Our robotics group runs experiments in which dozens of small robots search and map a building together. We need a small wheeled research robot for indoor floors that carries its own computer, camera and radio.

1. Volume: 100 a year, in small lots.
2. Size, with everything fitted: at most 400 mm long, 310 mm wide and 350 mm high.
3. Mass: at most 6.5 kg. It must also carry 1 kg of extra equipment on top.
4. Motion: about 1 m/s, and 300 degrees a second turning on the spot. With its load it must climb 1:12 ramps over carpet, cross 5 mm door strips at a crawl, and clear objects 20 mm high under the body.
5. Running time: one hour on a charge, with the computer working. It must charge without being opened.
6. Sensing: it must find walls, glass included, over at least 70 degrees ahead, to both sides and behind.
7. It must take our Mini-ITX computer board (170 x 170 mm, with the standard 158.75 x 44.45 mm I/O shield), our FireWire camera (60 x 64 mm, two M3 holes 30 mm apart) and our radio modem (135 x 100 x 24 mm).
8. The computer, with its disk and supply, must come off as one unit within five minutes and run on a bench.
9. A stop button must halt the robot whatever the software does, within 0.6 m from full speed on the level.
10. Handling: 100 N leaning on the top, 50 N on any button, sensor or the camera, a 60 N sideways knock on a wheel, and a wall hit at 0.3 m/s.
11. Environment: dry offices and corridors.
12. Cost: under 1,500 dollars a robot without computer, camera and radio, and under 5,000 dollars for all tooling.
13. The maker is a small sheet-metal and machine shop. It has no production moulding tools, and one person assembles each robot with hand tools.

The designer's answer:

**What the floor asks of the wheels**

I budget 5.3 kg for the robot, but the pieces may add up to 5.8 kg, so I size for 5.8 kg plus 1 kg of load. A 1:12 ramp then takes 6.8 x 9.81 / 12 = 5.6 N. With 2.4 N allowed for carpet, that is 8 N.

On 100 mm wheels, 1 m/s is about 190 rpm. A 12 V gearmotor of 19.5:1 gives 0.3 N m at that speed, or 6 N a wheel. Two give 12 N and leave 4 N, which is 0.6 m/s² up the ramp. A 5 mm strip asks more. Each wheel carries about 28 N, and the strip's edge lies 21.8 mm ahead of the axle, so climbing takes 0.61 N m. The motor's 1 N m peak covers it at a crawl.

**Two driven wheels and one caster**

Four driven wheels would need no caster, but they scrub when turning. With axles 200 mm apart and a friction of 0.7, the scrub is 0.7 x 67 N x 0.1 m = 4.7 N m. That takes 1.0 N m on each side, over three times the rated torque.

Two driven wheels between a front and a rear caster would stand firmly, but at the foot of a ramp the casters bridge the corner. With casters 130 mm ahead and 169 mm behind, the drive wheels hang 6 mm in the air. So I use one caster at the rear and leave the nose free.

The price is a light nose. I estimate the centre of mass 26 mm behind the axle and 99 mm high. With 1 kg centred on top of the robot, at about 250 mm, it rises to (5.8 x 99 + 250) / 6.8 = 121 mm. The nose then dips at 9.81 x 26 / 121 = 2.1 m/s² of braking, or 1.3 down the ramp. The controller's software must therefore hold braking to 1.2 m/s², which isn't in the model yet.

**A track set by two motors end to end**

Each motor with its encoder is 87 mm long behind its mounting face. End to end on one axis, with 2.7 mm between them, they set the track at 234 mm. Turning at 300 degrees a second then needs only 0.61 m/s at the tyres.

Each motor hangs from a folded bracket of 2.66 mm aluminium. Two dowels 31 mm apart square it to the chassis. One stands in a reamed hole and the other in a short slot, so the scatter of their pitch can't jam them.

The wheel sits directly on the gearmotor's shaft, which saves a bearing block. Its load acts 28.7 mm from the motor's face: 28 N x 28.7 mm = 0.8 N m, against a rating of 120 N x 12 mm = 1.44 N m. A 60 N knock low on the tyre turns the other way, with 60 x 40 mm = 2.4 N m, or 1.6 net. That is beyond the continuous rating, so these gearmotors must be replaced.

**Batteries sunk through the chassis**

I budget 35 W. Two 12 V, 2.3 Ah lead-acid blocks hold 55 Wh, and at this load give about two thirds of it: 37 Wh, just over an hour. One block would last less than half as long. A lithium pack might save 1.2 kg, but it needs protection and a dearer charger. It would also move the centre of mass from 26 to about 18 mm behind the axle.

The blocks stand behind the axle in an opening in the chassis, from 35.5 to 96.5 mm above the floor. On top of the plate, their tabs would reach 142 mm and push up the 130 mm deck. A folded tub closes the space below. A strap holds the blocks down on foam, and also carries the two rear deck pillars.

**A computer that lifts off**

The computer could lie inside the body, but each bench session would then mean opening the robot. It gets its own box on the deck, 184 x 277 x 70 mm. The board lies flat; on edge from the same seat it would bring the aerial to about 374 mm.

The box stands on four folded ledges of an aluminium cradle. Two tapered pins guide it down, a ten-pole floating connector mates on the way, and four side screws hold it. A keyed socket in the front panel takes the bench supply. The rear cap is of 1.21 mm sheet because the I/O shield snaps only into a wall of 0.94 to 1.32 mm.

**One formed shell for eight sonars**

Glass rules out optical ranging, so I use electrostatic sonars. On each side they look 15, 41, 90 and 145 degrees from the nose. A folded metal body would need a facet and a seam for each heading. An injection mould would break the tooling limit. A 2 mm polycarbonate shell, vacuum-formed over one raised tool with 3 degrees of draft, gives all these walls in one piece.

Printed rings glued inside the wall seat the sonars. Six pillars carry the deck. Each ends in a 7 mm spigot that passes through the shell, so cradle and camera bracket tighten on metal and the plastic is pressed only as hard as a rubber washer pushes.

The other structural pieces are laser-cut and folded aluminium, which needs no tools of its own. Pillars and hubs are turned from bar. The tyres are moulded onto the hubs in a simple compression mould.

**Stopping without software**

The red button drops a relay that cuts both motor bridges, and a second that puts each motor on 12 ohm. At 1 m/s this brakes with about 13 N, just under the 14 N that dips the loaded nose. That rests on an estimated centre of mass; once it is measured, the 12 ohm must be set anew. Shorting the motors at once would demand about 56 N and throw the robot on its skirt, so a third relay does that only 0.8 to 2 s later. The computer runs on.

**Leads, building and opening**

The shell's wiring makes two looms clipped under the deck. Each has one plug and a spare loop, so the shell can stand on its side while it is connected. The chassis' lips rise beside the tyres and guard these leads. The camera's lead arches over the box and stays outside, where it unplugs by hand but can snag, so it must be tied down.

Assembly starts from the chassis: pillars, drives, caster, tub, radio, boards, batteries and strap, shell, cradle and camera, then the finished box. The charge socket and main switch are reached under the tail. Changing a battery means taking off the box, cradle, camera bracket, shell and strap, which I accept because charging needs none of it.

**Check against the brief**

- Volume: met; no process needs more than 100 a year.
- Size: met. 361 mm long with the caster trailing, 280 wide, and about 316 high over the camera's lead.
- Mass: met by estimate, at 5.3 to 5.8 kg; to be weighed. Stronger gearmotors, and larger blocks if they are needed, must fit in the 0.7 kg left.
- Speed and turning: met, 0.99 m/s at 190 rpm and 300 degrees a second.
- Ramp with 1 kg: met, 12 N against 8 N.
- Carrying the 1 kg: to be tested. It must sit centred on the lid, where it screws into four M3 nuts, pressed in 60 mm apart round the middle. Loose on a plain lid, it could slide off in a stop or a bump.
- Door strips: met by calculation, 0.61 N m against 1 N m.
- Clearance: met, 30 mm under the tub and 23 mm under the caster's fork.
- Running time: to be tested; 37 Wh at 35 W leaves almost no margin, and the parts' ratings reach 34 W before drives and converter losses. Unless the measured draw is lower, larger blocks are needed.
- Charging closed: met.
- Sensing: missed ahead and behind; met to the sides when the robot runs along a wall, as one sonar then looks square at it. Whether the 70 degrees hold there too must be asked of the buyer; one sonar a side can't cover them. Ahead the axes span 82 degrees, but straight ahead lies 15 degrees off the nearest two, near the edge of their beams; straight back lies 35 degrees off. Both are to be tested, above all on glass, which returns an echo only when it is nearly square to the sonar. At these angles glass will probably be missed, so one sonar must look straight ahead and one straight back. The eight suffice if the nose is laid out anew for three, 26 degrees apart, and the fourth goes to the tail, between the rear two turned in to 28 degrees from it. The ends of the 70 degrees ahead then lie 9 degrees off an axis. Glass midway between two of these axes lies 13 or 14 degrees off both, and is to be tested too. The room behind the sonars has still to be worked out: the radio's lead and its clip run up where the middle one would sit, the front deck pillars would stand about 6 mm behind the tabs of the outer two, the chassis' two tongues would run into those, and the sonars' loom needs new branches.
- Board, camera and modem: met for the first two, with 181 mm between the box's walls, the standard opening, and two holes 30 mm apart. The modem has room, but the buyer must confirm the M3 threads in its sides.
- Computer off in five minutes: to be tested; four screws and the camera's lead. On a bench it runs from the front socket, but needs a stand, as the dock's plug reaches 10 mm below it.
- Stop: 6.8 kg / 12.9 N s/m = 0.53 m with load and no friction but the gearheads'; to be tested. On a ramp it runs further and may creep, as there is no holding brake. Down 1:12 it still does at least 5.6 / 12.9 = 0.43 m/s when the third relay closes, which brakes with 24 N or more and dips the nose; a braking step between is needed.
- Handling: missed at the wheels, the rest to be tested. About 13 N on the lid's front edge, or 80 N near a rear corner, already sets the skirt on the floor, which then takes the rest. The gearheads are the weak point: 100 N above the axle puts 78 N on each wheel, or 2.2 N m, so this lean and the wheel knock both pass their continuous rating. At the lid's side one wheel can bear 89 N of the lean and 34 N of weight, so the gearmotors must be rated for 123 N x 28.7 mm = 3.5 N m at standstill. Such a motor has still to be found, and its length settles the track: only 2.7 mm are free between the present two, and each millimetre that both grow beyond that adds 2 mm to the width, where the brief leaves 30. A lean on a corner also loads the battery strap hard; its bending is yet to be calculated.
- Dry indoor use: met; nothing is sealed.
- Cost: not costed; robot and tooling both need quotes before release. The formed shell, folded sheet, lead-acid blocks and catalogue caster serve it.
- Maker: met if the formed shell, moulded tyres, printed rings and controller board are ordered outside; nuts, studs, dowels and hub caps are pressed in beforehand, and after that screws, push-on plugs and hot melt need only hand tools.

**Blind to glass ahead, and weak at the wheels**

The model that follows still has no sonar straight ahead or straight back, it has the present gearmotors, and its stop lacks the braking step for ramps. All three must change before its release.

design.py (build123d, millimetres) builds the pieces and their assembly, and ends with product, the parts list, where each made piece names the folder of its shop programs. Its other words: bodies: what moves as one, the first standing still; joins: how the copies of a body hold; joints: a tree, each at 0 in the pose drawn; stops: copies that meet at the end of a range; rolls: how it runs on the floor; cables: drawn only; order: each copy with the way it comes from, and how far; show: about six seconds of the product at work; along: threaded on before the wire is fixed; yearly: how many are made in a year; spec: the ratings, loads, sizes and flows of such a product; drives: what moves each axis; tools: tool points with their payload. Part 1 of 3:

FILE: design.py
"""The origin is on the floor under the axle, the nose points to -y."""
import functools
import math

from build123d import *


# ---------------------------------------------------------------- stock and holes
HEAVY, PLATE, SHEET, LIGHT = 2.66, 1.9, 1.52, 1.21  # 5052 aluminium; every inside bend radius is one thickness
CHASSIS_T = HEAVY
CORNER_R = 2
M3, M4, M3_CLEAR, M4_CLEAR = 3, 4, 3.4, 4.5
PITCH = {M3: 0.5, M4: 0.7}
M3_CLINCH = 4.2  # hole for a self-clinching nut or standoff
PCB, BOARD_HOLE = 1.6, 3.2
WASHER_D, WASHER = 12, 1  # ISO 7093, M4
CASE_THREAD = 8  # depth of the M3 holes in bought plastic cases
SIDES = (1, -1)

# ---------------------------------------------------------------- wheels and drives
AXLE_Z, TRACK = 50, 234
TYRE_W, TYRE_EDGE = 30, 10
HUB_D = 58
HUB_BORE, HUB_WEB = 51, 4
BOSS_D, BOSS_L, SET_SCREW_AT, SET_SCREW = 18, 9, 4.5, (M4, 6)
KEY_W, KEY_DEPTH = 12, 1  # groove that keeps the bonded tyre from creeping sideways
CAP_SEAT, CAP_T, CAP_GRIP, CAP_EYES = 52, 3, 0.1, ((13, 1), (5, 2))  # diameter and depth of the two steps in its middle
LEAD_IN, CAP_EDGE = 0.5, 0.3
SHAFT_D, JOURNAL_D, SHAFT_FLAT, SHAFT_PLAY, SHAFT_IN = 6, 8, 2.5, 0.03, 14  # the hub stops on the journal's shoulder
GEARHEAD_D, GEARHEAD_L, MOTOR_D, MOTOR_L, ENCODER_L = 35, 24, 30, 47, 16
MOTOR_PCD, MOTOR_THREAD, PILOT_D, PILOT_L, PILOT_PLAY = 28, 6, 12, 2.5, 0.4
MOTOR_PLUG_X, MOTOR_PLUG_H = 17, 17
BRACKET_X, BRACKET_W, BRACKET_FOOT = 91, 39, 31
BRACKET_HOLES = [(x, y) for x in (67, 79) for y in (-13, 13)]
BRACKET_DOWELS = [(73, s * 15.5) for s in SIDES]  # they keep each axle square within 0.1 degree
DOWEL_D, DOWEL_L, DOWEL_GRIP, DOWEL_PLAY, DOWEL_LEAD = 3, 6, 0.03, 0.03, 0.3  # tight in the bracket, free in the chassis
DOWEL_SLOT = 1  # each drive's front dowel stands in a slot, which is so much longer than wide and takes up the scatter of the pitch
MOTOR_X = BRACKET_X - HEAVY
HUB_X = (TRACK - TYRE_W) / 2 - BOSS_L
HUB_L, TREAD_AT = BOSS_L + TYRE_W, BOSS_L + TYRE_W / 2
SWIVEL_Y, TRAIL, CASTER_D, CASTER_W = 148, 21, 63.5, 22
CASTER_PLATE, CASTER_PITCH, CASTER_SHEET = (52, 32), (41, 20), 1.5
RACE_D, RACE_H, CASTER_PIN, RUN = 30, 3.5, 6, 0.2

# ---------------------------------------------------------------- body shell; plan sizes hold at the skirt
SKIRT_Z, DECK_Z, WALL = 30, 130, 2
DRAFT = 3
TAIL_Y, TAIL_R, TAIL_TURN = 55, 117, 30
FLANK_R, WAIST_R, SIDE_X = 173, 60, 107
NOSE_Y, NOSE_R, CHEEK_R = -32, 123, 29
BEVEL_W, BEVEL_H, BEVEL_R = 19, 6, 9
WEDGE_Y, WEDGE_ANGLE, WEDGE_R = 92, 16, 10
BUMPER_X, BUMPER_Y, BUMPER_Z = 111, -160, 69
BUMPER_FROM, BUMPER_R, BUMPER_CORNER, BUMPER_EDGE = -69, 100, 45, 12
FENDER_X, FENDER_R, FENDER_FROM, FENDER_SWEEP, FENDER_EDGE = 140, 56, 30, 112, 11
BLEND, FENDER_BLEND = 4, 6
APRON = 10  # formed below the skirt and trimmed away
ARCH_R, ARCH_FLARE, ARCH_RAKE, ARCH_TAIL = 30, 8, 55, 20
NOTCH_W, NOTCH_Z, NOTCH_R = 118, 74, 25
DECK_X, DECK_ROWS = 38, (-116, -46, -8, 61)
NOSE_ROW, SPARE_ROW, MID_ROW, REAR_ROW = DECK_ROWS
PORT_Y, PORT_SIZE, PORT_R = 65, (65, 33), 4
TRIMMER, TRIMMER_D = (-25, -94), 6  # sonar gain: set before the box goes on, or under it with a cranked blade
VOLUME_AT = (71.5, -63)  # under the controller, set from below beside the radio
AERIAL_SLOT, AERIAL_SIZE = (-82, -13), (25, 7)
LAMPS, LAMP_HOLE = [(71, 23), (58, 38), (41, 51)], 5.1  # on the tail's slope, from its foot
KEYS, KEY_HOLE = [(70, 10), (57, 19)], 8.2  # low on the slope, where a finger has 18 and more under the box
LAMP_H = 1  # flat heads, which a finger passes over
SPEAKER_AT, SPEAKER_TURN, SPEAKER_D, SPEAKER_H = (-52, 31), 38, 32, 5
SOUND_D, SOUND_PITCH, SOUND_ROW = 2, 4, 7

# ---------------------------------------------------------------- sonars
SONAR_HOLE, SONAR_Z, REAR_SONAR_Z, SIDE_SONAR_Y = 38, 94, 107, -67
NOSE_HEADINGS, TAIL_HEADING = (15, 41), 145
CAN_D, CAN_H, MESH_D, MESH_DEPTH = 37.6, 3.2, 33, 0.4
RIM_D, RIM_T, BACK_H, TAB_H = 43, 1.5, 6, 4
RING_D, RING_T, RING_LIP, RING_PLAY = 47, 4.5, 0.8, 0.7  # its back and its lip count from the rim's front
GASKET_D, GASKET_T, GASKET_GAP = (RIM_D, SONAR_HOLE), 3, 2.1  # foam between wall and rim; it is squeezed 30%, and so takes up the glue line under the feet
ROUND_FEET = (54, 20, (45, 115, 225, 295))  # across the feet, the angle that each takes, and where they start
SIDE_FEET, SIDE_SAG = (51, 70, (55, 235)), 0.3  # the side wall is flat only above and below the opening
LOOM_X, LOOM_Z, LOOM_FRONT, LOOM_CLIP = 64, 122, -104, (16, 10, 9)  # the looms under the deck; their clips' width, length and bore
LOOM_CLIPS = [(s * LOOM_X, y) for s in SIDES for y in (-62, 80)]

# ---------------------------------------------------------------- chassis
CHASSIS_Z, CHASSIS_X, CHASSIS_LIP = 73, 99, 15
CHASSIS_TOP = CHASSIS_Z + CHASSIS_T
CHASSIS_TAIL_R, CHASSIS_NOSE_R, CHASSIS_NOSE_X, CHASSIS_WAIST = 110.5, 106, 88, -40
STRUT_W, STRUT_R = 10, 117.5  # two tongues between the sonars end 1 short of the shell, and take a bump into the chassis
LIP_SPAN, GUARD_END, GUARD_Z = (-34, 103), 56, 105  # beside the tyre the lip rises as a guard for the leads
TUB_FRONT, TUB_REAR, TUB_END_SPAN = -30, 93, (24, 87)
TUB_SCREW_X, TUB_TAB_W, TUB_TAB_L, TUB_SCREW_OUT = 80, 16, 14, 8
BATTERY, BATTERY_Y, BATTERY_PITCH, BATTERY_TAB = (178, 34.5, 61), 56, 35, (-80, 9, 5)
TAB_SECTION, BOOT, INLINE_FUSE, TAB_GRIP = (4.8, 0.8), (9, 6, 10), (28, 12, 10), 0.04  # 4.8 mm push-on tabs, and what is pushed on them
WELL, WELL_R = (179.5, 71.5), 3  # opening that locates the batteries; its ends are milled after the lips are folded
PAD, PAD_SQUEEZE, PAD_X, TOP_PAD_X = (44, 60, 6), 2, 60, 23
BATTERY_Z = SKIRT_Z + SHEET + PAD[2] - PAD_SQUEEZE
STRAP_Z = BATTERY_Z + BATTERY[2] + PAD[2] - PAD_SQUEEZE
STRAP_W, STRAP_FOOT_W, STRAP_LEG, STRAP_FOOT, STRAP_PITCH = 106, 72, 38, 52, (60, 91)
SPIGOT_D, SPIGOT_HOLE, SPIGOT_LEAD = 7, 7.5, 0.3  # each pillar's end passes through the deck, so that its screw tightens on metal
CUSHION_T, CUSHION_SQUEEZE = 2, 0.4  # rubber washer on each pillar's shoulder; it takes up 0.2 of the formed wall's scatter either way
SHOULDER_Z, COVER_T = DECK_Z - WALL - CUSHION_T + CUSHION_SQUEEZE, 3
DECK_PILLAR = (10, DECK_Z - CHASSIS_TOP, M4, 10)  # across flats, length, thread and its depth
STRAP_PILLAR = (10, DECK_Z + COVER_T - STRAP_Z - PLATE, M4, 10)
DECK_SPIGOT, STRAP_SPIGOT = DECK_Z - SHOULDER_Z, DECK_Z + COVER_T - SHOULDER_Z
GROMMET_Y, GROMMET_BORE, GROMMET_HOLE, GROMMET_RIM, GROMMET_LIP = -6, (20, 10), (23, 13), (27, 17), 1.5  # a drive's plug of 17.3 x 5.7 passes
RADIO, RADIO_Y, RADIO_Z = (135, 100, 24), -81, 42
RADIO_TAB_W, RADIO_TAB_END, RADIO_FOOT_X = 24, 6, 84
RADIO_SCREW_X, RADIO_PITCH, RADIO_SCREW_Z, RADIO_PLUG_X = 78, 10, 55, 22
RADIO_PLUG = (33, 20, 15)  # DE-9 plug in a low hood with a side outlet
SWITCH_AT, SWITCH_SLOT, SWITCH_PITCH, SWITCH_THROW = (-68, 113), (7, 13), 28, 5
SWITCH_H, SLIDER = 12, 6
FUSE_AT, JACK_AT = (-46, 104), (-55, 123)  # a charge plug of 10 stays 2 outside the caster's sweep
FUSE_HOLE, FUSE_L, JACK_HOLE = 12.4, 24, 8.4
RADIO_LEAD, RADIO_LEAD_D = (-5, NOSE_Y - CHASSIS_NOSE_R - 2.5), 3  # where it passes the chassis' nose
CLIP, CLIP_WALL = (8, 12), 1.5

# ---------------------------------------------------------------- controller
BOARD, BOARD_Y, BOARD_R, BOARD_STANDOFF = (150, 84), -60, 3, 10
BOARD_Z = CHASSIS_Z + BOARD_STANDOFF
RANGER_POSTS = [(-50, -96), (0, -66)]
BOARD_SCREWS = [(-54, -23), (12, -23), (70, -23), (70, -97)]
RANGER, RANGER_AT, RANGER_SPACER = (60, 42), (-25, -81), 20
RANGER_Z = BOARD_Z + PCB + RANGER_SPACER
SOCKETS = {("battery", 0): (-68.5, -24), ("battery", 1): (-68.5, -35), "switch": (-56, -35), "charge": (-68.5, -62), "box": (-33, -23),
           ("drive", -1): (-4, -23), ("drive", 1): (28, -23), "tail": (70, -45), "ranger": (10.5, -75), "radio": (10.5, -93), "burst": (21, -95), "sonars": (45, -95)}

# ---------------------------------------------------------------- cradle and camera
COVER, COVER_EAR = (71, 39), 6.5
DOCK_Y, DOCK_STANDOFF, DOCK_PITCH, DOCK_FLANGE = 68, 20, 42, (50, 12, 6)  # blind-mate connector between base and box
DOCK_SHROUD, DOCK_NOSE, DOCK_IN, DOCK_GAP, DOCK_LEAD, DOCK_WINDOW = (31, 15), (24, 8), 8, 2, 2, 1
DOCK_Z = STRAP_Z + DOCK_STANDOFF
SPACER_L, SPACER_AF, SPACER_THREAD, SPACER_STUB = 15, 7, 8, 8
CRADLE_Z = DECK_Z + WASHER + SPACER_L
CRADLE_TOP, CRADLE_SPAN, CRADLE_PLAY = 185, (-16, 78), 0.3
CRADLE_SCREWS, CRADLE_SCREW_Z, CRADLE_BAY = (0, 68), 178, (56, 22)
CHEEK_HOLE = 4  # M3, with room for the scatter of three bends
LEDGE_X, LEDGE_W, LEDGE_RELIEF = 62, 24, 3  # the box stands on four folded ledges
PIN_D, PIN_L, PIN_TIP, PIN_SLOT = 5, 16, (2.5, 2), (7, 5.3)  # two tapered pins bring its nuts in line with the cheeks' holes
PIN_GRIP, PIN_LEAD = 0.08, 0.1  # the pin's serrated collar in its reamed and deburred hole
MOUNT_W, MOUNT_Y, MOUNT_H, MOUNT_FOOT = 100, -126, 17, 19  # the lens stays 11 behind the bumper
TONGUE_W, TONGUE_Z = 40, 165  # backs the camera nearly up to its lens
CAMERA, CAMERA_Z, CAMERA_R, CAMERA_CROWN, CAMERA_EDGE = (60, 17, 64), 136, 5, 2, 2
CAMERA_BACK, CAMERA_BACK_Z, CAMERA_SCREW_X, CAMERA_SCREW_Z = 13, 148, 15, 141  # a knock closes the 1 mm behind it, and goes into the box
CAMERA_PORT_Y, CAMERA_PORT_Z, CAMERA_SEAM = 4, 155, (0.8, 0.6)
CAMERA_JACK, CAMERA_MARK = (3, 4, 10), (5, 2, 4)
LENS_Z, FOCUS_D, FOCUS_L, LENS_D = 176, 24, 6, 12

# ---------------------------------------------------------------- computer box
BOX_X, BOX_FRONT, BOX_REAR, BOX_Z, BOX_TOP = 92, -112, 165, 158, 228
SEAM_Z, SEAM = 193, 0.6
CAP_FROM, CAP_PLAY = 146, 0.6
CAP_SCREWS, LID_TAB, LID_SCREW_X, LID_SCREW_Z = [(s * 60, 153) for s in SIDES], (26, 15), 74, 218
BOX_END = BOX_REAR - LIGHT - 2 * SHEET
BOX_FLOOR, BOX_CEILING = BOX_Z + SHEET, BOX_TOP - SHEET
VENT, VENT_PITCH, VENTS, VENT_Z = (10, 6), 8, 15, 219
SIDE_VENTS, SIDE_VENT_X = 5, -81.5  # beside the sockets
PANEL_Y, PANEL_PLAY, PANEL_LIP, PANEL_TAB = BOX_FRONT + 2.5, 0.5, 9, (16, 8)
BEZEL_W, BEZEL_T, BEZEL_PLAY = 3, 2.5, 0.3  # the white rim round the panel
POSTS = [(s * 82, PANEL_Y + PANEL_LIP + 4) for s in SIDES]  # they back the panel's lips against a push
BOX_POST = (6, BOX_CEILING - BOX_FLOOR, M3, 10)
PANEL_SCREWS = [(s * 45, PANEL_Y + 10) for s in SIDES]
BUTTON_Z, POWER_X, RED_X, WHITE_X, GREEN_X, AMBER_X = 206, -37, -7, 23, 43, 61
SOCKET_AT, BUSH_HOLE, LED_HOLE = (-74, 172), 10.4, 3.3
BUSHES = [(x, BUTTON_Z) for x in (POWER_X, RED_X, WHITE_X)] + [SOCKET_AT]
POWER_D, BUTTON_D, KEY_D, BUSH_L, BUTTON_L = 17, 13, 10, 7, 14
FAN_AT, FAN, FAN_T, FAN_PITCH, FAN_HOLE = (48, -73), 50, 10, 40, 44  # 50 mm fan
GUARD_WIRE, GUARD_RINGS = 1.6, (12, 28, 44)
FIREWIRE_X = -81
FIREWIRE_PORTS, FIREWIRE_SCREWS, PLUG_NOSE = (-20, -37), (-62, 5), (6, 11, 8)  # IEEE 1394, six poles
PLUG_BODY, PLUG_BOOT, PLUG_GRIP, LEAD_D, PORTS_H = (10, 14, 20), 12, 0.04, 4.6, 12
PLUG_RIBS, PLUG_RIB = 4, (1, 0.6)  # grooves in its grip and in its boot: width and depth
ANTENNA_AT, ANTENNA_D, ANTENNA_H, ANTENNA_HOLE, AERIAL_THREAD = (-73, 46), 7.5, 44, 6.7, 5
AERIAL_D, AERIAL_PITCH, NUT_H = 6.35, 0.706, 2  # RP-SMA, 1/4-36; height of the thin panel nuts
ANCHORS = [(-45, 129), (-32, 129), (8, 70)] + [(s * 82, 32) for s in SIDES]
ANCHOR_EYE, ANCHOR_SLOT = (6.3, 5), (3, 1.5)  # under the lid, for ties round the spare length of its leads
LOAD_AT, LOAD_PITCH = (0, (BOX_FRONT + BOX_REAR) / 2), 60  # four nuts in the lid hold the extra equipment
ITX, ITX_X, ITX_STANDOFF, ITX_BARREL, CLINCH_GRIP, SINK_AT = 170, -2, 10, 5.4, 0.04, (42, -49)
ITX_HOLES = [(6.35, 10.16), (163.83, 33.02), (6.35, 165.1), (163.83, 165.1)]  # Mini-ITX holes C, F, H and J, from the corner behind the slot
DISK, DISK_AT, DISK_PITCH, DISK_FIRST, DISK_THREAD = (100, 70, 9.5), (-24, -55), (76.6, 61.7), 14, 3  # 2.5 inch drive, SFF-8201
CONVERTER, CONVERTER_AT, CONVERTER_PITCH, CONVERTER_STANDOFF = 46, (60, -66), 38, 6
PORTS = [(75, 0, 15, 29), (47, 0, 31, 13), (13, 0, 31, 13), (30, 18, 53, 13), (-24, 0, 19, 30), (-56, 0, 13, 35)]  # x, z, width, height: PS/2, DE-9, VGA, DB-25, RJ45 over USB, audio
PORT_DEPTH = 22
IO_WINDOW = (158.75, 44.45)  # ATX rear aperture, in a wall of 0.94 to 1.32 that is flat and free for 2.54 all round
IO_FROM, IO_DROP, IO_FACE = 7.52, 3.81, 12.27  # ATX: its edge from hole C, its sill under the board's top, the wall's outside from hole C
ITX_AT = (ITX_X, BOX_REAR - IO_FACE + ITX_HOLES[0][1] - ITX / 2)
IO_AT = (ITX_HOLES[0][0] - ITX / 2 + IO_FROM + IO_WINDOW[0] / 2, PCB - IO_DROP + IO_WINDOW[1] / 2)  # its middle, in x and z from the board's origin
SHIELD_T, SHIELD_FLANGE, SHIELD_RIM, SHIELD_PLAY, SHIELD_SLIT, DIMPLE, DIMPLE_PITCH = 0.3, 2, 2.6, 0.1, 1.5, 0.3, 38  # the board's own I/O shield
ITX_Z, CONVERTER_Z, HEADER_H = BOX_Z + ITX_STANDOFF, BOX_Z + CONVERTER_STANDOFF, 10
HEADERS = {"supply": ((45, 33), (42, 10)), "disk": ((-27, 48), (52, 9)), "panel": ((-14, -59), (52, 6)), "fan": ((8, -37), (8, 6)),
           "usb": ((-45, 23), (12, 6)), "firewire": ((-45, -25), (12, 6)), "serial": ((-45, -42), (14, 6))}  # on the computer, from its middle

UP, DOWN = (0, 0, 1), (0, 0, -1)
ON, UNDER = (Align.CENTER, Align.CENTER, Align.MIN), (Align.CENTER, Align.CENTER, Align.MAX)


# ================================================================ places
def polar(centre, r, angle):
    return centre[0] + r * math.cos(math.radians(angle)), centre[1] + r * math.sin(math.radians(angle))


def grid(centre, pitch):
    return [(centre[0] + i * pitch[0] / 2, centre[1] + j * pitch[1] / 2) for i in SIDES for j in SIDES]


def at(x, y, z, way=UP):
    """A place whose z points along way."""
    return Plane((x, y, z), x_dir=(0, way[0], 0) if abs(way[0]) > 0.9 else (1, 0, 0), z_dir=way).location


def slope_plane(depth=0):
    """The tail's sloping top, with its origin at the foot."""
    return Plane((0, WEDGE_Y, DECK_Z), (1, 0, 0), Vector(UP).rotate(Axis.X, WEDGE_ANGLE)).offset(-depth)


def wall_plane(centre, radius, heading, z):
    """Square to the drafted wall, on its outside; headings count from the nose toward +x."""
    out = Vector(*polar((0, 0), 1, heading - 90))
    r = radius - (z - SKIRT_Z) * math.tan(math.radians(DRAFT))
    return Plane(Vector(*centre, z) + out * r, Vector(UP).cross(out), out + Vector(UP) * math.tan(math.radians(DRAFT)))


SEAT_R = NOSE_R - WALL - (SONAR_Z - SKIRT_Z) * math.tan(math.radians(DRAFT))
TAIL_SEAT_R = TAIL_R - WALL - (REAR_SONAR_Z - SKIRT_Z) * math.tan(math.radians(DRAFT))
SONAR_WALLS = {(name, s): wall_plane(centre, radius, s * heading, z) for name, centre, radius, heading, z in
               [("inner", (0, NOSE_Y), NOSE_R, NOSE_HEADINGS[0], SONAR_Z), ("outer", (0, NOSE_Y), NOSE_R, NOSE_HEADINGS[1], SONAR_Z),
                ("rear", (0, TAIL_Y), TAIL_R, TAIL_HEADING, REAR_SONAR_Z), ("side", (0, SIDE_SONAR_Y), SIDE_X, 90, SONAR_Z)] for s in SIDES}


def sag(radius):
    """How far a wall of that radius and the gasket hold the sonar's rim off the wall's middle."""
    return GASKET_GAP + (radius - math.sqrt(radius**2 - (RIM_D / 2) ** 2) if radius else SIDE_SAG)


SONAR_SEATS = {key: wall.offset(-WALL - sag({"side": None, "rear": TAIL_SEAT_R}.get(key[0], SEAT_R))) for key, wall in SONAR_WALLS.items()}
SONAR_HOLES = {key: Plane(wall.offset(-WALL / 2).origin, wall.x_dir, wall.x_dir.cross(Vector(UP))) for key, wall in SONAR_WALLS.items()}
SOUND_HOLES = [(Pos(*SPEAKER_AT) * Rot(0, 0, SPEAKER_TURN) * Pos((k - (n - 1) / 2) * SOUND_PITCH, (n - SOUND_ROW + 2) * SOUND_PITCH * math.sin(math.radians(60)))).position
               for n in range(SOUND_ROW, 1, -1) for k in range(n)]
SPARE_HOLES = [(s * DECK_X, SPARE_ROW) for s in SIDES]
PILLARS = [(s * DECK_X, y) for y in (NOSE_ROW, MID_ROW) for s in SIDES]
STRAP_STUDS = [(s * DECK_X, REAR_ROW) for s in SIDES]
CRADLE_HOLES = [(s * DECK_X, y) for y in (MID_ROW, REAR_ROW) for s in SIDES]
BOX_PINS = [(s * LEDGE_X, sum(CRADLE_SPAN) / 2) for s in SIDES]
MOTOR_HOLES = [polar((0, 0), MOTOR_PCD / 2, 45 + 90 * k) for k in range(4)]
BRACKET_SCREWS = [(s * x, y) for s in SIDES for x, y in BRACKET_HOLES]
REAR_DOWELS, FRONT_DOWELS = ([(s * x, y) for s in SIDES] for x, y in BRACKET_DOWELS)
DOWELS = [(s * x, y) for s in SIDES for x, y in BRACKET_DOWELS]
TUB_SCREWS = [(s * TUB_SCREW_X, y) for s in SIDES for y in (TUB_FRONT - TUB_SCREW_OUT, TUB_REAR + TUB_SCREW_OUT)]
RADIO_SCREWS = grid((0, RADIO_Y), (2 * RADIO_SCREW_X, RADIO_PITCH))
CASTER_SCREWS = grid((0, SWIVEL_Y), CASTER_PITCH)
CHASSIS_NUTS = TUB_SCREWS + RADIO_SCREWS + CASTER_SCREWS
STRAP_SCREWS = grid((0, BATTERY_Y), STRAP_PITCH)
SWITCH_SCREWS = [(SWITCH_AT[0], SWITCH_AT[1] + s * SWITCH_PITCH / 2) for s in SIDES]
GROMMETS = [(s * MOTOR_PLUG_X, GROMMET_Y) for s in SIDES]
DOCK_SCREWS = [(s * DOCK_PITCH / 2, DOCK_Y) for s in SIDES]
LID_SCREWS = [(s * LID_SCREW_X, LID_SCREW_Z) for s in SIDES]
ITX_EYES = [(x - ITX / 2, ITX / 2 - y) for x, y in ITX_HOLES]
ITX_SCREWS = [(ITX_AT[0] + x, ITX_AT[1] + y) for x, y in ITX_EYES]
DISK_HOLES = grid((DISK_FIRST + (DISK_PITCH[0] - DISK[0]) / 2, 0), DISK_PITCH)
DISK_SCREWS = [(DISK_AT[0] + x, DISK_AT[1] + y) for x, y in DISK_HOLES]
CONVERTER_SCREWS = grid(CONVERTER_AT, (CONVERTER_PITCH, CONVERTER_PITCH))
FAN_SCREWS = grid(FAN_AT, (FAN_PITCH, FAN_PITCH))
LOAD_HOLES = grid(LOAD_AT, (LOAD_PITCH, LOAD_PITCH))


# ================================================================ sketches and features that several pieces share
def plan(arcs, inset):
    """A symmetric outline from the arcs (centre, radius, from, to) of its +x half, joined by straights. A hollow arc has a negative radius."""
    spans = [[polar(c, r - inset, a) for a in (a0, (a0 + a1) / 2, a1)] for c, r, a0, a1 in arcs]
    spans += [[(-x, y) for x, y in span[::-1]] for span in spans[::-1] if abs(span[1][0]) > 1e-6]
    spans.sort(key=lambda span: -math.atan2(span[1][1], span[1][0]))
    with BuildSketch() as outline:
        with BuildLine():
            for span, following in zip(spans, spans[1:] + spans[:1]):
                ThreePointArc(*span)
                if math.dist(span[2], following[0]) > 1e-6:
                    Line(span[2], following[0])
        make_face()
    return outline.sketch


def strip(t, *points):
    """The section of a sheet that is bent at right angles; the points run along its left face."""
    left = [Vector(p) for p in points]
    ways = [(b - a).normalized() for a, b in zip(left, left[1:])]
    across = [Vector(w.Y, -w.X) * t for w in ways]
    right = [p + shift for p, shift in zip(left, [across[0], *(a + b for a, b in zip(across, across[1:])), across[-1]])]
    with BuildSketch() as section:
        with BuildLine():
            Polyline(*left, *right[::-1], close=True)
        make_face()
        for k in range(1, len(left) - 1):
            inside, outside = (left[k], right[k]) if ways[k - 1].cross(ways[k]).Z > 0 else (right[k], left[k])
            fillet(section.vertices().sort_by_distance(inside)[0], t)
            fillet(section.vertices().sort_by_distance(outside)[0], 2 * t)
    return section.sketch


def corners(part, t):
    """The sharp corners of a sheet's outline, but for those at a bend."""
    def sharp(edge):
        faces = [f for f in part.faces() if any(v in f.vertices() for v in edge.vertices())]
        return len(faces) == 4 and all(f.geom_type == GeomType.PLANE for f in faces)
    return part.edges().filter_by(GeomType.LINE).filter_by(lambda e: abs(e.length - t) < 1e-4).filter_by(sharp)


def holes(plane, d, points):
    """A sketch of round holes, for cutting."""
    with BuildSketch(plane) as sketch:
        with Locations(*points):
            Circle(d / 2)
    return sketch.sketch


def dowel_hole(d, t):
    """A reamed hole through a sheet from z = 0 up, with a lead-in there, for cutting."""
    with BuildPart() as hole:
        Cylinder(d / 2, t, align=ON)
        Cone(d / 2 + DOWEL_LEAD, d / 2, DOWEL_LEAD, align=ON)
    return hole.part


def dowel_slot(d, t):
    """A milled slot along y through a sheet from z = 0 up, with a lead-in there, for cutting."""
    with BuildPart() as slot:
        with BuildSketch():
            SlotCenterToCenter(DOWEL_SLOT, d, rotation=90)
        extrude(amount=t)
        with BuildSketch():
            SlotCenterToCenter(DOWEL_SLOT, d + 2 * DOWEL_LEAD, rotation=90)
        extrude(amount=DOWEL_LEAD, taper=45)
    return slot.part


def creases(builder):
    """The edges where the last body met the others, above the skirt."""
    return builder.edges(Select.NEW).filter_by(lambda e: e.bounding_box().max.Z > SKIRT_Z)


# ================================================================ body shell
FLANK_AT = polar((0, TAIL_Y), TAIL_R - FLANK_R, TAIL_TURN)
WAIST_TURN = -math.degrees(math.acos((SIDE_X + WAIST_R - FLANK_AT[0]) / (FLANK_R + WAIST_R)))
CHEEK_TURN = -math.degrees(math.acos((SIDE_X - CHEEK_R) / (NOSE_R - CHEEK_R)))
BODY_PLAN = [((0, TAIL_Y), TAIL_R, 180 - TAIL_TURN, TAIL_TURN), (FLANK_AT, FLANK_R, TAIL_TURN, WAIST_TURN),
             (polar(FLANK_AT, FLANK_R + WAIST_R, WAIST_TURN), -WAIST_R, WAIST_TURN, 0),
             (polar((0, NOSE_Y), NOSE_R - CHEEK_R, CHEEK_TURN), CHEEK_R, 0, CHEEK_TURN), ((0, NOSE_Y), NOSE_R, CHEEK_TURN, -180 - CHEEK_TURN)]
BUMPER_AT = (BUMPER_X - BUMPER_R, BUMPER_FROM)
BUMPER_TURN = math.degrees(math.asin((BUMPER_Y + BUMPER_CORNER - BUMPER_FROM) / (BUMPER_R - BUMPER_CORNER)))
BUMPER_PLAN = [((BUMPER_X - BUMPER_CORNER, 0), BUMPER_CORNER, 90, 0), (BUMPER_AT, BUMPER_R, 0, BUMPER_TURN),
               (polar(BUMPER_AT, BUMPER_R - BUMPER_CORNER, BUMPER_TURN), BUMPER_CORNER, BUMPER_TURN, -90)]
FENDER_PLAN = [((FENDER_X - FENDER_SWEEP, FENDER_FROM), FENDER_SWEEP, 90, 0), ((FENDER_X - FENDER_R, -2 * FENDER_R), FENDER_R, 0, -90)]


def drafted(arcs, inset, top):
    with BuildPart() as prism:
        extrude(Pos(0, 0, SKIRT_Z - APRON) * plan(arcs, inset), top - SKIRT_Z + APRON, dir=UP)
        draft(prism.faces().filter_by(lambda f: abs(f.normal_at().Z) < 0.1), Plane.XY.offset(SKIRT_Z), DRAFT)
    return prism.part


@functools.cache
def body(inset):
    """The body's solid form: its outside with no inset, the room in it with an inset of one wall."""
    step = Plane((0, WEDGE_Y, DECK_Z), z_dir=(0, -1, 1)).offset(-inset)
    with BuildPart() as deck:
        add(drafted(BODY_PLAN, inset, DECK_Z - inset))
        top = deck.faces().sort_by(Axis.Z)[-1]
        share = 1 + inset * (math.hypot(1 / BEVEL_W, 1 / BEVEL_H) - 1 / BEVEL_W - 1 / BEVEL_H)
        chamfer(top.edges(), share * BEVEL_W, share * BEVEL_H, reference=top)
        fillet(deck.edges().filter_by(Plane.XY).group_by(Axis.Z)[-2], BEVEL_R - inset)
        split(bisect_by=step, keep=Keep.TOP)
    with BuildPart() as tail:
        add(drafted(BODY_PLAN, inset, BOX_Z))
        split(bisect_by=slope_plane(inset), keep=Keep.BOTTOM)
        fillet(tail.faces().filter_by(slope_plane()).sort_by(Axis.Z)[-1].edges(), WEDGE_R - inset)
        split(bisect_by=step, keep=Keep.BOTTOM)
    with BuildPart() as bumper:
        add(drafted(BUMPER_PLAN, inset, BUMPER_Z - inset))
        fillet(bumper.faces().sort_by(Axis.Z)[-1].edges(), BUMPER_EDGE - inset)
    with BuildPart() as skirt:
        add(drafted(FENDER_PLAN, inset, DECK_Z))
        with BuildSketch(Plane.YZ):
            with BuildLine():
                arch = CenterArc((0, AXLE_Z), FENDER_R - inset, 90, 90 - DRAFT)
                front = PolarLine(arch @ 1, AXLE_Z, direction=arch % 1)
                Polyline(front @ 1, (BOX_REAR, (front @ 1).Y), (BOX_REAR, (arch @ 0).Y), arch @ 0)
            make_face()
        extrude(amount=2 * FENDER_X, both=True, mode=Mode.INTERSECT)
        fillet(creases(skirt), FENDER_EDGE - inset)
        add(bumper.part)
        fillet(creases(skirt), FENDER_BLEND + inset)
    with BuildPart() as whole:
        add(deck.part)
        add(tail.part)
        add(skirt.part)
        fillet(creases(whole), BLEND + inset)
    return whole.part


def wheel_arch():
    """The notch in a fender that shows the hub, in (y, z); it is open below the skirt."""
    with BuildSketch() as notch:
        with BuildLine():
            crown = CenterArc((0, AXLE_Z), ARCH_R, 90 - ARCH_RAKE, 90 + ARCH_RAKE)
            heel = ((crown @ 0).X + ((crown @ 0).Y - SKIRT_Z) / math.tan(math.radians(ARCH_RAKE)), SKIRT_Z)
            front, rear, below = -ARCH_R - 2 * ARCH_FLARE, heel[0] + ARCH_TAIL, SKIRT_Z - APRON
            Polyline(crown @ 1, (-ARCH_R, SKIRT_Z), (front, SKIRT_Z), (front, below), (rear, below), (rear, SKIRT_Z), heel, crown @ 0)
        make_face()
        fillet(notch.vertices().sort_by_distance((-ARCH_R, SKIRT_Z))[0], ARCH_FLARE)
        fillet(notch.vertices().sort_by_distance(heel)[0], ARCH_TAIL)
    return notch.sketch


def caster_notch():
    """The notch in the tail that the caster swings through, in (x, z)."""
    with BuildSketch() as notch:
        with Locations((0, NOTCH_Z)):
            Rectangle(NOTCH_W, NOTCH_Z - SKIRT_Z, align=(Align.CENTER, Align.MAX))
        with Locations((0, SKIRT_Z)):
            Rectangle(NOTCH_W + 4 * ARCH_FLARE, APRON, align=(Align.CENTER, Align.MAX))
        fillet(notch.vertices().group_by(Axis.Y)[-1], NOTCH_R)
        fillet(notch.vertices().filter_by(lambda v: abs(abs(v.X) - NOTCH_W / 2) + abs(v.Y - SKIRT_Z) < 1e-6), ARCH_FLARE)
    return notch.sketch


def deck_windows():
    with BuildSketch() as windows:
        with Locations((0, PORT_Y)):
            RectangleRounded(*PORT_SIZE, PORT_R)
        with Locations(AERIAL_SLOT):
            SlotOverall(*AERIAL_SIZE, rotation=90)
    return windows.sketch


def make_shell():
    reach = 4 * WALL
    with BuildPart() as shell:
        add(body(0))
        split(bisect_by=Plane.XY.offset(SKIRT_Z), keep=Keep.TOP)
        add(body(WALL), mode=Mode.SUBTRACT)
        extrude(Plane.YZ * wheel_arch(), 2 * FENDER_X, both=True, mode=Mode.SUBTRACT)
        extrude(Plane.XZ.offset(-WEDGE_Y - 2 * APRON) * caster_notch(), TAIL_R, dir=(0, 1, 0), mode=Mode.SUBTRACT)
        with Locations(*SONAR_HOLES.values()):
            Cylinder(SONAR_HOLE / 2, 2 * reach, mode=Mode.SUBTRACT)
        deck = Plane.XY.offset(DECK_Z)
        for sketch in (deck * deck_windows(), holes(deck, SPIGOT_HOLE, PILLARS + STRAP_STUDS), holes(deck, M4_CLEAR, SPARE_HOLES), holes(deck, TRIMMER_D, [TRIMMER]),
                       holes(slope_plane(), LAMP_HOLE, LAMPS), holes(slope_plane(), KEY_HOLE, KEYS), holes(slope_plane(), SOUND_D, SOUND_HOLES)):
            extrude(sketch, reach, both=True, mode=Mode.SUBTRACT)
    return shell.part


def sonar_ring(radius, feet):
    """The sonar's rim lies on its seat all round, and its feet are bonded to a wall of that radius. z = 0 is the rim's front."""
    (across, spread, starts), bore = feet, (RIM_D + RING_PLAY) / 2
    with BuildPart() as ring:
        with BuildSketch(Plane.XY.offset(-RING_T)):
            Circle(RING_D / 2)
        extrude(amount=RING_T + RING_LIP)
        for start in starts:
            with BuildSketch(Plane.XZ.rotated((0, 0, start))):
                with Locations((RIM_D / 2, -RING_T)):
                    Rectangle((across - RIM_D) / 2, RING_T + sag(radius), align=(Align.MIN, Align.MIN))
            revolve(axis=Axis.Z, revolution_arc=spread)
        if radius:
            with Locations(Location((0, 0, sag(radius) - radius), (90, 0, 0))):
                Cylinder(radius, 2 * RING_D, rotation=(0, 0, 180), mode=Mode.INTERSECT)
        with Locations((0, 0, -RIM_T)):
            Cylinder(bore, 2 * RING_T, align=ON, mode=Mode.SUBTRACT)
        Hole((CAN_D + RING_PLAY) / 2)
        chamfer(ring.faces().filter_by(Plane.XY).sort_by(Axis.Z)[1].inner_wires()[0].edges(), LEAD_IN)
    return ring.part


def make_sonar_ring():
    return sonar_ring(SEAT_R, ROUND_FEET)


def make_side_ring():
    return sonar_ring(None, SIDE_FEET)


def make_sonar_gasket():
    """A spring and no seal: it presses the rim onto the ring's seat with about 5 N, sixty times the sonar's weight."""
    with BuildPart() as gasket:
        with BuildSketch():
            Circle(GASKET_D[0] / 2)
            Circle(GASKET_D[1] / 2, mode=Mode.SUBTRACT)
        extrude(amount=GASKET_T)
    return gasket.part


def make_accessory_cover():
    with BuildPart() as cover:
        with BuildSketch():
            with Locations((0, PORT_Y)):
                RectangleRounded(*COVER, PORT_R)
            with Locations((0, REAR_ROW)):
                SlotCenterToCenter(2 * DECK_X, 2 * COVER_EAR)
            with Locations(*STRAP_STUDS):
                Circle(SPIGOT_HOLE / 2, mode=Mode.SUBTRACT)
            with Locations((0, DOCK_Y)):
                RectangleRounded(*(side + 2 * DOCK_WINDOW for side in DOCK_SHROUD), 1, mode=Mode.SUBTRACT)
        extrude(amount=COVER_T)
    return cover.part


# ================================================================ wheels
def make_hub():
    """z runs outward along the axle from the boss's end; the set screw lies along +x."""
    rim = HUB_D / 2
    with BuildPart() as hub:
        with BuildSketch(Plane.XZ) as profile:
            with BuildLine():
                Polyline((SHAFT_D / 2, 0), (BOSS_D / 2, 0), (BOSS_D / 2, BOSS_L), (rim, BOSS_L), (rim, HUB_L), (CAP_SEAT / 2, HUB_L), (CAP_SEAT / 2, HUB_L - CAP_T),
                         (HUB_BORE / 2, HUB_L - CAP_T), (HUB_BORE / 2, BOSS_L + HUB_WEB), (SHAFT_D / 2, BOSS_L + HUB_WEB), close=True)
            make_face()
            with Locations((rim, TREAD_AT)):
                Rectangle(2 * KEY_DEPTH, KEY_W, mode=Mode.SUBTRACT)
            chamfer([profile.vertices().sort_by_distance(p)[0] for p in ((SHAFT_D / 2, 0), (BOSS_D / 2, 0))], LEAD_IN)
            chamfer(profile.vertices().sort_by_distance((CAP_SEAT / 2, HUB_L))[0], CAP_EDGE)
        revolve(axis=Axis.Z)
        with Locations(at(0, 0, SET_SCREW_AT, (1, 0, 0))):
            Cylinder(SET_SCREW[0] / 2, BOSS_D, align=ON, mode=Mode.SUBTRACT)
    return hub.part


def make_tyre():
    """z = 0 is the middle of the tread."""
    with BuildPart() as tyre:
        with BuildSketch(Plane.XZ) as section:
            with Locations((HUB_D / 2, 0)):
                Rectangle(AXLE_Z - HUB_D / 2, TYRE_W, align=(Align.MIN, Align.CENTER))
                Rectangle(2 * KEY_DEPTH, KEY_W)
            fillet(section.vertices().group_by(Axis.X)[-1], TYRE_EDGE)
        revolve(axis=Axis.Z)
    return tyre.part


def make_hub_cap():
    with BuildPart() as cap:
        Cylinder((CAP_SEAT + CAP_GRIP) / 2, CAP_T, align=ON)
        chamfer(cap.edges().filter_by(GeomType.CIRCLE), CAP_EDGE)
        with Locations((0, 0, CAP_T)):
            for d, depth in CAP_EYES:
                Hole(d / 2, depth)
    return cap.part


# ================================================================ chassis
def make_chassis():
    flat = CHASSIS_X - 2 * CHASSIS_T
    with BuildPart() as chassis:
        with BuildSketch(Plane.XY.offset(CHASSIS_Z)):
            for y, radius, half, way in ((TAIL_Y, CHASSIS_TAIL_R, flat, Align.MIN), (NOSE_Y, CHASSIS_NOSE_R, CHASSIS_NOSE_X, Align.MAX)):
                add(Pos(0, y) * (Face(Wire.make_circle(radius)) & Rectangle(2 * half, radius, align=(Align.CENTER, way), mode=Mode.PRIVATE)))
            with Locations((0, CHASSIS_WAIST)):
                Rectangle(2 * flat, TAIL_Y - CHASSIS_WAIST, align=(Align.CENTER, Align.MIN))
            with Locations(*[Location((0, NOSE_Y), s * sum(NOSE_HEADINGS) / 2) for s in SIDES]):
                Rectangle(STRUT_W, STRUT_R, align=(Align.CENTER, Align.MAX))
        extrude(amount=CHASSIS_T)
        for top, end in ((CHASSIS_Z + CHASSIS_LIP, LIP_SPAN[1]), (GUARD_Z, GUARD_END)):
            lips = strip(CHASSIS_T, (CHASSIS_X, top), (CHASSIS_X, CHASSIS_Z), (-CHASSIS_X, CHASSIS_Z), (-CHASSIS_X, top))
            extrude(Plane.XZ.offset(-LIP_SPAN[0]) * lips, end - LIP_SPAN[0], dir=(0, 1, 0))
        fillet(corners(chassis.part, CHASSIS_T), CORNER_R)
        with BuildSketch(Plane.XY.offset(CHASSIS_Z)):
            with Locations((0, BATTERY_Y)):
                RectangleRounded(*WELL, WELL_R)
            with Locations(SWITCH_AT):
                RectangleRounded(*SWITCH_SLOT, 1)
            with Locations(*GROMMETS):
                SlotOverall(*GROMMET_HOLE)
            for d, points in ((M3_CLEAR, BRACKET_SCREWS + SWITCH_SCREWS), (M4_CLEAR, PILLARS), (FUSE_HOLE, [FUSE_AT]), (JACK_HOLE, [JACK_AT]),
                              (TRIMMER_D, [VOLUME_AT]), (M3_CLINCH, CHASSIS_NUTS + STRAP_SCREWS + RANGER_POSTS + BOARD_SCREWS)):
                with Locations(*points):
                    Circle(d / 2)
        extrude(amount=CHASSIS_T, mode=Mode.SUBTRACT)
        with Locations(*[at(x, y, CHASSIS_Z) for x, y in REAR_DOWELS]):
            add(dowel_hole(DOWEL_D + DOWEL_PLAY, CHASSIS_T), mode=Mode.SUBTRACT)
        with Locations(*[at(x, y, CHASSIS_Z) for x, y in FRONT_DOWELS]):
            add(dowel_slot(DOWEL_D + DOWEL_PLAY, CHASSIS_T), mode=Mode.SUBTRACT)
    return chassis.part


def make_tub():
    flat, shoulder = CHASSIS_X - 2 * SHEET, CHASSIS_Z - 2 * SHEET
    walls = [(TUB_REAR, SKIRT_Z), (TUB_FRONT, SKIRT_Z)]
    with BuildPart() as tub:
        extrude(Plane.YZ * strip(SHEET, (TUB_REAR, shoulder), *walls, (TUB_FRONT, shoulder)), flat, both=True)
        tabs = strip(SHEET, (TUB_REAR + TUB_TAB_L, CHASSIS_Z - SHEET), (TUB_REAR, CHASSIS_Z - SHEET), *walls, (TUB_FRONT, CHASSIS_Z - SHEET), (TUB_FRONT - TUB_TAB_L, CHASSIS_Z - SHEET))
        for side in SIDES:
            extrude(Plane.YZ.offset(side * TUB_SCREW_X) * tabs, TUB_TAB_W / 2, both=True)
        ends = strip(SHEET, (CHASSIS_X, shoulder), (CHASSIS_X, SKIRT_Z), (-CHASSIS_X, SKIRT_Z), (-CHASSIS_X, shoulder))
        extrude(Plane.XZ.offset(-TUB_END_SPAN[0]) * ends, TUB_END_SPAN[1] - TUB_END_SPAN[0], dir=(0, 1, 0))
        fillet(corners(tub.part, SHEET), CORNER_R)
        extrude(holes(Plane.XY.offset(CHASSIS_Z), M3_CLEAR, TUB_SCREWS), -SHEET, mode=Mode.SUBTRACT)
    return tub.part


def make_motor_bracket():
    with BuildPart() as bracket:
        section = strip(HEAVY, (BRACKET_X - BRACKET_FOOT, CHASSIS_Z), (BRACKET_X, CHASSIS_Z), (BRACKET_X, AXLE_Z - GEARHEAD_D / 2))
        extrude(Plane.XZ * section, BRACKET_W / 2, both=True)
        fillet(corners(bracket.part, HEAVY), 2 * CORNER_R)
        face = Plane((MOTOR_X, 0, AXLE_Z), (0, 1, 0), (1, 0, 0))
        extrude(holes(face, M3_CLEAR, MOTOR_HOLES), HEAVY, mode=Mode.SUBTRACT)
        extrude(holes(face, PILOT_D + PILOT_PLAY, [(0, 0)]), HEAVY, mode=Mode.SUBTRACT)
        extrude(holes(Plane.XY.offset(CHASSIS_Z), M3_CLINCH, BRACKET_HOLES), -HEAVY, mode=Mode.SUBTRACT)
        with Locations(*[at(x, y, CHASSIS_Z, DOWN) for x, y in BRACKET_DOWELS]):
            add(dowel_hole(DOWEL_D - DOWEL_GRIP, HEAVY), mode=Mode.SUBTRACT)
    return bracket.part


def make_battery_strap():
    foot, top = CHASSIS_TOP + PLATE, STRAP_Z + PLATE
    with BuildPart() as strap:
        section = strip(PLATE, (-STRAP_FOOT, foot), (-STRAP_LEG, foot), (-STRAP_LEG, top), (STRAP_LEG, top), (STRAP_LEG, foot), (STRAP_FOOT, foot))
        extrude(Pos(0, BATTERY_Y) * (Plane.YZ * section), STRAP_W / 2, both=True)
        with Locations(*[(s * STRAP_W / 2, BATTERY_Y, CHASSIS_TOP) for s in SIDES]):  # the feet are narrower, to clear the fuse's nut
            Box(STRAP_W - STRAP_FOOT_W, 2 * STRAP_FOOT, 2 * PLATE, align=ON, mode=Mode.SUBTRACT)
        fillet(corners(strap.part, PLATE), CORNER_R)
        extrude(holes(Plane.XY.offset(CHASSIS_TOP), M3_CLEAR, STRAP_SCREWS), PLATE, mode=Mode.SUBTRACT)
        extrude(holes(Plane.XY.offset(STRAP_Z), M4, STRAP_STUDS), PLATE, mode=Mode.SUBTRACT)
        extrude(holes(Plane.XY.offset(STRAP_Z), M3_CLINCH, DOCK_SCREWS), PLATE, mode=Mode.SUBTRACT)
    return strap.part


def make_battery_pad():
    with BuildPart() as pad:
        with BuildSketch():
            RectangleRounded(*PAD[:2], CORNER_R)
        extrude(amount=PAD[2])
    return pad.part


def make_radio_tab():
    side = RADIO[0] / 2
    with BuildPart() as tab:
        extrude(Plane.XZ * strip(SHEET, (side, RADIO_SCREW_Z - RADIO_TAB_END), (side, CHASSIS_Z), (RADIO_FOOT_X, CHASSIS_Z)), RADIO_TAB_W / 2, both=True)
        fillet(corners(tab.part, SHEET), CORNER_R)
        extrude(holes(Plane.XY.offset(CHASSIS_Z), M3_CLEAR, [(RADIO_SCREW_X, s * RADIO_PITCH / 2) for s in SIDES]), -SHEET, mode=Mode.SUBTRACT)
        extrude(holes(Plane.YZ.offset(side), M3_CLEAR, [(s * RADIO_PITCH / 2, RADIO_SCREW_Z) for s in SIDES]), SHEET, mode=Mode.SUBTRACT)
    return tab.part


def pillar(across, length, thread, depth, spigot=0):
    """A length of hexagon bar, tapped at both ends; the upper one may be turned down to a spigot."""
    with BuildPart() as bar:
        with BuildSketch():
            RegularPolygon(across / 2, 6, major_radius=False)
        extrude(amount=length - spigot)
        if spigot:
            with Locations((0, 0, length)):
                Cylinder(SPIGOT_D / 2, spigot, align=UNDER)
            chamfer(bar.edges().sort_by(Axis.Z)[-1], SPIGOT_LEAD)
        with BuildSketch(Plane.XZ):
            for z, way in ((0, 1), (length, -1)):
                core = (thread - PITCH[thread]) / 2
                floor = depth + 2 * PITCH[thread] + 1
                with BuildLine():
                    Polyline(*[(r, z + way * h) for r, h in ((0, 0), (thread / 2, 0), (thread / 2, depth), (core, depth), (core, floor), (0, floor + 0.6 * core))], close=True)
                make_face()
        revolve(axis=Axis.Z, mode=Mode.SUBTRACT)
    return bar.part


def make_deck_pillar():
    return pillar(*DECK_PILLAR, DECK_SPIGOT)


def make_strap_pillar():
    return pillar(*STRAP_PILLAR, STRAP_SPIGOT)


def make_box_post():
    return pillar(*BOX_POST)


def make_controller():
    with BuildPart() as board:
        with BuildSketch():
            with Locations((0, BOARD_Y)):
                RectangleRounded(*BOARD, BOARD_R)
            with Locations(*RANGER_POSTS, *BOARD_SCREWS):
                Circle(BOARD_HOLE / 2, mode=Mode.SUBTRACT)
        extrude(amount=PCB)
    return board.part

# ================================================================ cradle, camera bracket and computer box
def make_cradle():
    side = BOX_X + CRADLE_PLAY + HEAVY
    with BuildPart() as cradle:
        section = strip(HEAVY, (side, CRADLE_TOP), (side, CRADLE_Z), (-side, CRADLE_Z), (-side, CRADLE_TOP))
        extrude(Plane.XZ.offset(-CRADLE_SPAN[0]) * section, CRADLE_SPAN[1] - CRADLE_SPAN[0], dir=(0, 1, 0))
        with Locations((0, CRADLE_SPAN[1], CRADLE_Z)):  # bay for the dock
            Box(CRADLE_BAY[0], 2 * CRADLE_BAY[1], HEAVY, align=ON, mode=Mode.SUBTRACT)
        with BuildSketch(Plane.XY.offset(CRADLE_Z)):
            with Locations(*[(s * LEDGE_X, y) for s in SIDES for y in CRADLE_SPAN]):
                Rectangle(LEDGE_W, 4 * HEAVY)
                with GridLocations(LEDGE_W + LEDGE_RELIEF, 0, 2, 1):
                    SlotCenterToCenter(5 * HEAVY, LEDGE_RELIEF, rotation=90)
        extrude(amount=HEAVY, mode=Mode.SUBTRACT)
        ledges = strip(HEAVY, (CRADLE_SPAN[1], BOX_Z), (CRADLE_SPAN[1], CRADLE_Z), (CRADLE_SPAN[0], CRADLE_Z), (CRADLE_SPAN[0], BOX_Z))
        for s in SIDES:
            extrude(Plane.YZ.offset(s * LEDGE_X) * ledges, LEDGE_W / 2, both=True)
        fillet(corners(cradle.part, HEAVY), CORNER_R)
        with Locations(*[at(x, y, CRADLE_Z, DOWN) for x, y in BOX_PINS]):
            CounterSinkHole(PIN_D / 2, PIN_D / 2 + PIN_LEAD, HEAVY, 90)
        extrude(holes(Plane.XY.offset(CRADLE_Z), M4_CLEAR, CRADLE_HOLES), HEAVY, mode=Mode.SUBTRACT)
        extrude(holes(Plane.YZ, CHEEK_HOLE, [(y, CRADLE_SCREW_Z) for y in CRADLE_SCREWS]), side, both=True, mode=Mode.SUBTRACT)
    return cradle.part


def make_camera_bracket():
    with BuildPart() as bracket:
        extrude(Plane.YZ * strip(PLATE, (MOUNT_Y + MOUNT_FOOT, DECK_Z), (MOUNT_Y, DECK_Z), (MOUNT_Y, DECK_Z + MOUNT_H)), MOUNT_W / 2, both=True)
        with Locations((0, MOUNT_Y, DECK_Z + MOUNT_H)):
            Box(TONGUE_W, PLATE, TONGUE_Z - DECK_Z - MOUNT_H, align=(Align.CENTER, Align.MIN, Align.MIN))
        fillet(corners(bracket.part, PLATE), CORNER_R)
        extrude(holes(Plane.XY.offset(DECK_Z), M4_CLEAR, [(s * DECK_X, NOSE_ROW) for s in SIDES]), PLATE, mode=Mode.SUBTRACT)
        extrude(holes(Plane.XZ.offset(-MOUNT_Y), M3_CLEAR, [(s * CAMERA_SCREW_X, CAMERA_SCREW_Z) for s in SIDES]), -PLATE, mode=Mode.SUBTRACT)
    return bracket.part


def make_box_tray():
    with BuildPart() as tray:
        section = strip(SHEET, (BOX_X, SEAM_Z), (BOX_X, BOX_Z), (-BOX_X, BOX_Z), (-BOX_X, SEAM_Z))
        extrude(Plane.XZ.offset(-BOX_FRONT) * section, BOX_END - BOX_FRONT, dir=(0, 1, 0))
        for d, points in ((M3_CLEAR, POSTS + PANEL_SCREWS + DISK_SCREWS + DOCK_SCREWS), (M3_CLINCH, CONVERTER_SCREWS + CAP_SCREWS), (ITX_BARREL, ITX_SCREWS)):
            extrude(holes(Plane.XY.offset(BOX_Z), d, points), SHEET, mode=Mode.SUBTRACT)
        with BuildSketch(Plane.XY.offset(BOX_Z)):
            with Locations((0, DOCK_Y)):
                Rectangle(*(side + DOCK_WINDOW for side in DOCK_NOSE))
            with Locations(*BOX_PINS):
                SlotOverall(*PIN_SLOT)
        extrude(amount=SHEET, mode=Mode.SUBTRACT)
        extrude(holes(Plane.YZ, M3_CLINCH, [(y, CRADLE_SCREW_Z) for y in CRADLE_SCREWS]), BOX_X, both=True, mode=Mode.SUBTRACT)
    return tray.part


def make_box_lid():
    with BuildPart() as lid:
        section = strip(SHEET, (-BOX_X, SEAM_Z + SEAM), (-BOX_X, BOX_TOP), (BOX_X, BOX_TOP), (BOX_X, SEAM_Z + SEAM))
        extrude(Plane.XZ.offset(-BOX_FRONT) * section, BOX_END - BOX_FRONT, dir=(0, 1, 0))
        tab = strip(SHEET, (BOX_END - SHEET, BOX_TOP), (BOX_REAR - LIGHT, BOX_TOP), (BOX_REAR - LIGHT, BOX_TOP - LID_TAB[1]))
        for x, _ in LID_SCREWS:
            extrude(Plane.YZ.offset(x) * tab, LID_TAB[0] / 2, both=True)
        extrude(holes(Plane.XZ.offset(LIGHT - BOX_REAR), M3_CLINCH, LID_SCREWS), SHEET, mode=Mode.SUBTRACT)
        with BuildSketch(Plane.XY.offset(BOX_CEILING)):
            for d, points in ((M3, POSTS), (M3_CLINCH, ANCHORS + LOAD_HOLES), (FAN_HOLE, [FAN_AT]), (ANTENNA_HOLE, [ANTENNA_AT]), (M3_CLEAR, FAN_SCREWS + [(FIREWIRE_X, y) for y in FIREWIRE_SCREWS])):
                with Locations(*points):
                    Circle(d / 2)
            with Locations(*[(FIREWIRE_X, y) for y in FIREWIRE_PORTS]):
                RectangleRounded(PLUG_NOSE[0] + 1, PLUG_NOSE[1] + 1, 1)
        extrude(amount=SHEET, mode=Mode.SUBTRACT)
    return lid.part


def make_front_panel():
    half = BOX_X - 2 * SHEET
    with BuildPart() as panel:
        section = strip(SHEET, (PANEL_Y + PANEL_LIP, BOX_FLOOR), (PANEL_Y, BOX_FLOOR), (PANEL_Y, BOX_CEILING - PANEL_PLAY), (PANEL_Y + PANEL_LIP, BOX_CEILING - PANEL_PLAY))
        extrude(Plane.YZ * section, half, both=True)
        with Locations((0, PANEL_Y + SHEET / 2, BOX_FLOOR + 2 * SHEET)):
            Box(2 * (BOX_X - SHEET - PANEL_PLAY), SHEET, BOX_CEILING - PANEL_PLAY - BOX_FLOOR - 4 * SHEET, align=ON)
        with Locations(*[(x, PANEL_Y + PANEL_LIP, BOX_FLOOR) for x, _ in PANEL_SCREWS]):
            Box(*PANEL_TAB, SHEET, align=(Align.CENTER, Align.MIN, Align.MIN))
        extrude(holes(Plane.XY.offset(BOX_FLOOR), M3_CLINCH, PANEL_SCREWS), SHEET, mode=Mode.SUBTRACT)
        face = Plane.XZ.offset(-PANEL_Y)
        extrude(holes(face, BUSH_HOLE, BUSHES), -SHEET, mode=Mode.SUBTRACT)
        extrude(holes(face, LED_HOLE, [(x, BUTTON_Z) for x in (GREEN_X, AMBER_X)]), -SHEET, mode=Mode.SUBTRACT)
    return panel.part


def make_front_bezel():
    """z = 0 lies on the panel's face."""
    size = (2 * (BOX_X - SHEET - BEZEL_PLAY), BOX_CEILING - BOX_FLOOR - 2 * BEZEL_PLAY)
    with BuildPart() as bezel:
        with BuildSketch():
            RectangleRounded(*size, SHEET)
            RectangleRounded(*(side - 2 * BEZEL_W for side in size), 1, mode=Mode.SUBTRACT)
        extrude(amount=BEZEL_T)
    return bezel.part


def make_rear_cap():
    side, top, bottom = BOX_X + CAP_PLAY + LIGHT, BOX_TOP + CAP_PLAY + LIGHT, BOX_Z - LIGHT
    with BuildPart() as cap:
        extrude(Plane.YZ * strip(LIGHT, (CAP_FROM, top), (BOX_REAR, top), (BOX_REAR, bottom), (CAP_FROM, bottom)), side - 2 * LIGHT, both=True)
        sides = strip(LIGHT, (-side, CAP_FROM), (-side, BOX_REAR), (side, BOX_REAR), (side, CAP_FROM))
        extrude(Plane.XY.offset(bottom + 2 * LIGHT) * sides, top - bottom - 4 * LIGHT, dir=UP)
        extrude(holes(Plane.XY.offset(bottom), M3_CLEAR, CAP_SCREWS), LIGHT, mode=Mode.SUBTRACT)
        with BuildSketch(Plane.XZ.offset(-BOX_REAR)):
            with Locations((ITX_X + IO_AT[0], ITX_Z + IO_AT[1])):  # the shield's flange lies on bare metal round it
                RectangleRounded(*IO_WINDOW, LEAD_IN)
            with Locations(*LID_SCREWS):
                Circle(M3_CLEAR / 2)
            with Locations((0, VENT_Z)), GridLocations(VENT_PITCH, 0, VENTS, 1):
                SlotOverall(*VENT, rotation=90)
            with Locations((SIDE_VENT_X, ITX_Z + IO_AT[1])), GridLocations(0, VENT_PITCH, 1, SIDE_VENTS):
                SlotOverall(*VENT)
        extrude(amount=LIGHT, mode=Mode.SUBTRACT)
    return cap.part


# ================================================================ bought parts
def turned(*steps):
    """A round part from (diameter, from z, to z) steps."""
    with BuildPart() as part:
        for d, z0, z1 in steps:
            with Locations((0, 0, z0)):
                Cylinder(d / 2, z1 - z0, align=ON)
    return part.part


def blocks(*boxes):
    """A part from (x, y, from z, length, width, height) blocks."""
    with BuildPart() as part:
        for x, y, z, *size in boxes:
            with Locations((x, y, z)):
                Box(*size, align=ON)
    return part.part


def hexagon(across, z0, z1):
    with BuildPart() as prism:
        with BuildSketch(Plane.XY.offset(z0)):
            RegularPolygon(across / 2, 6, major_radius=False)
        extrude(amount=z1 - z0)
    return prism.part


@functools.cache
def make_screw(d, length):
    """ISO 7380 button head."""
    head, high, key = 1.9 * d, 0.55 * d, {M3: 2, M4: 2.5}[d]
    with BuildPart() as screw:
        with BuildSketch(Plane.XZ):
            with BuildLine():
                Polyline((0.38 * d, high), (0, high), (0, -length), (0.38 * d, -length), (d / 2, 0.12 * d - length), (d / 2, 0), (head / 2, 0), (head / 2, 0.15 * high))
                RadiusArc((head / 2, 0.15 * high), (0.38 * d, high), -head / 2)
            make_face()
        revolve(axis=Axis.Z)
        add(hexagon(key, 0.35 * high, high), mode=Mode.SUBTRACT)
    return screw.part
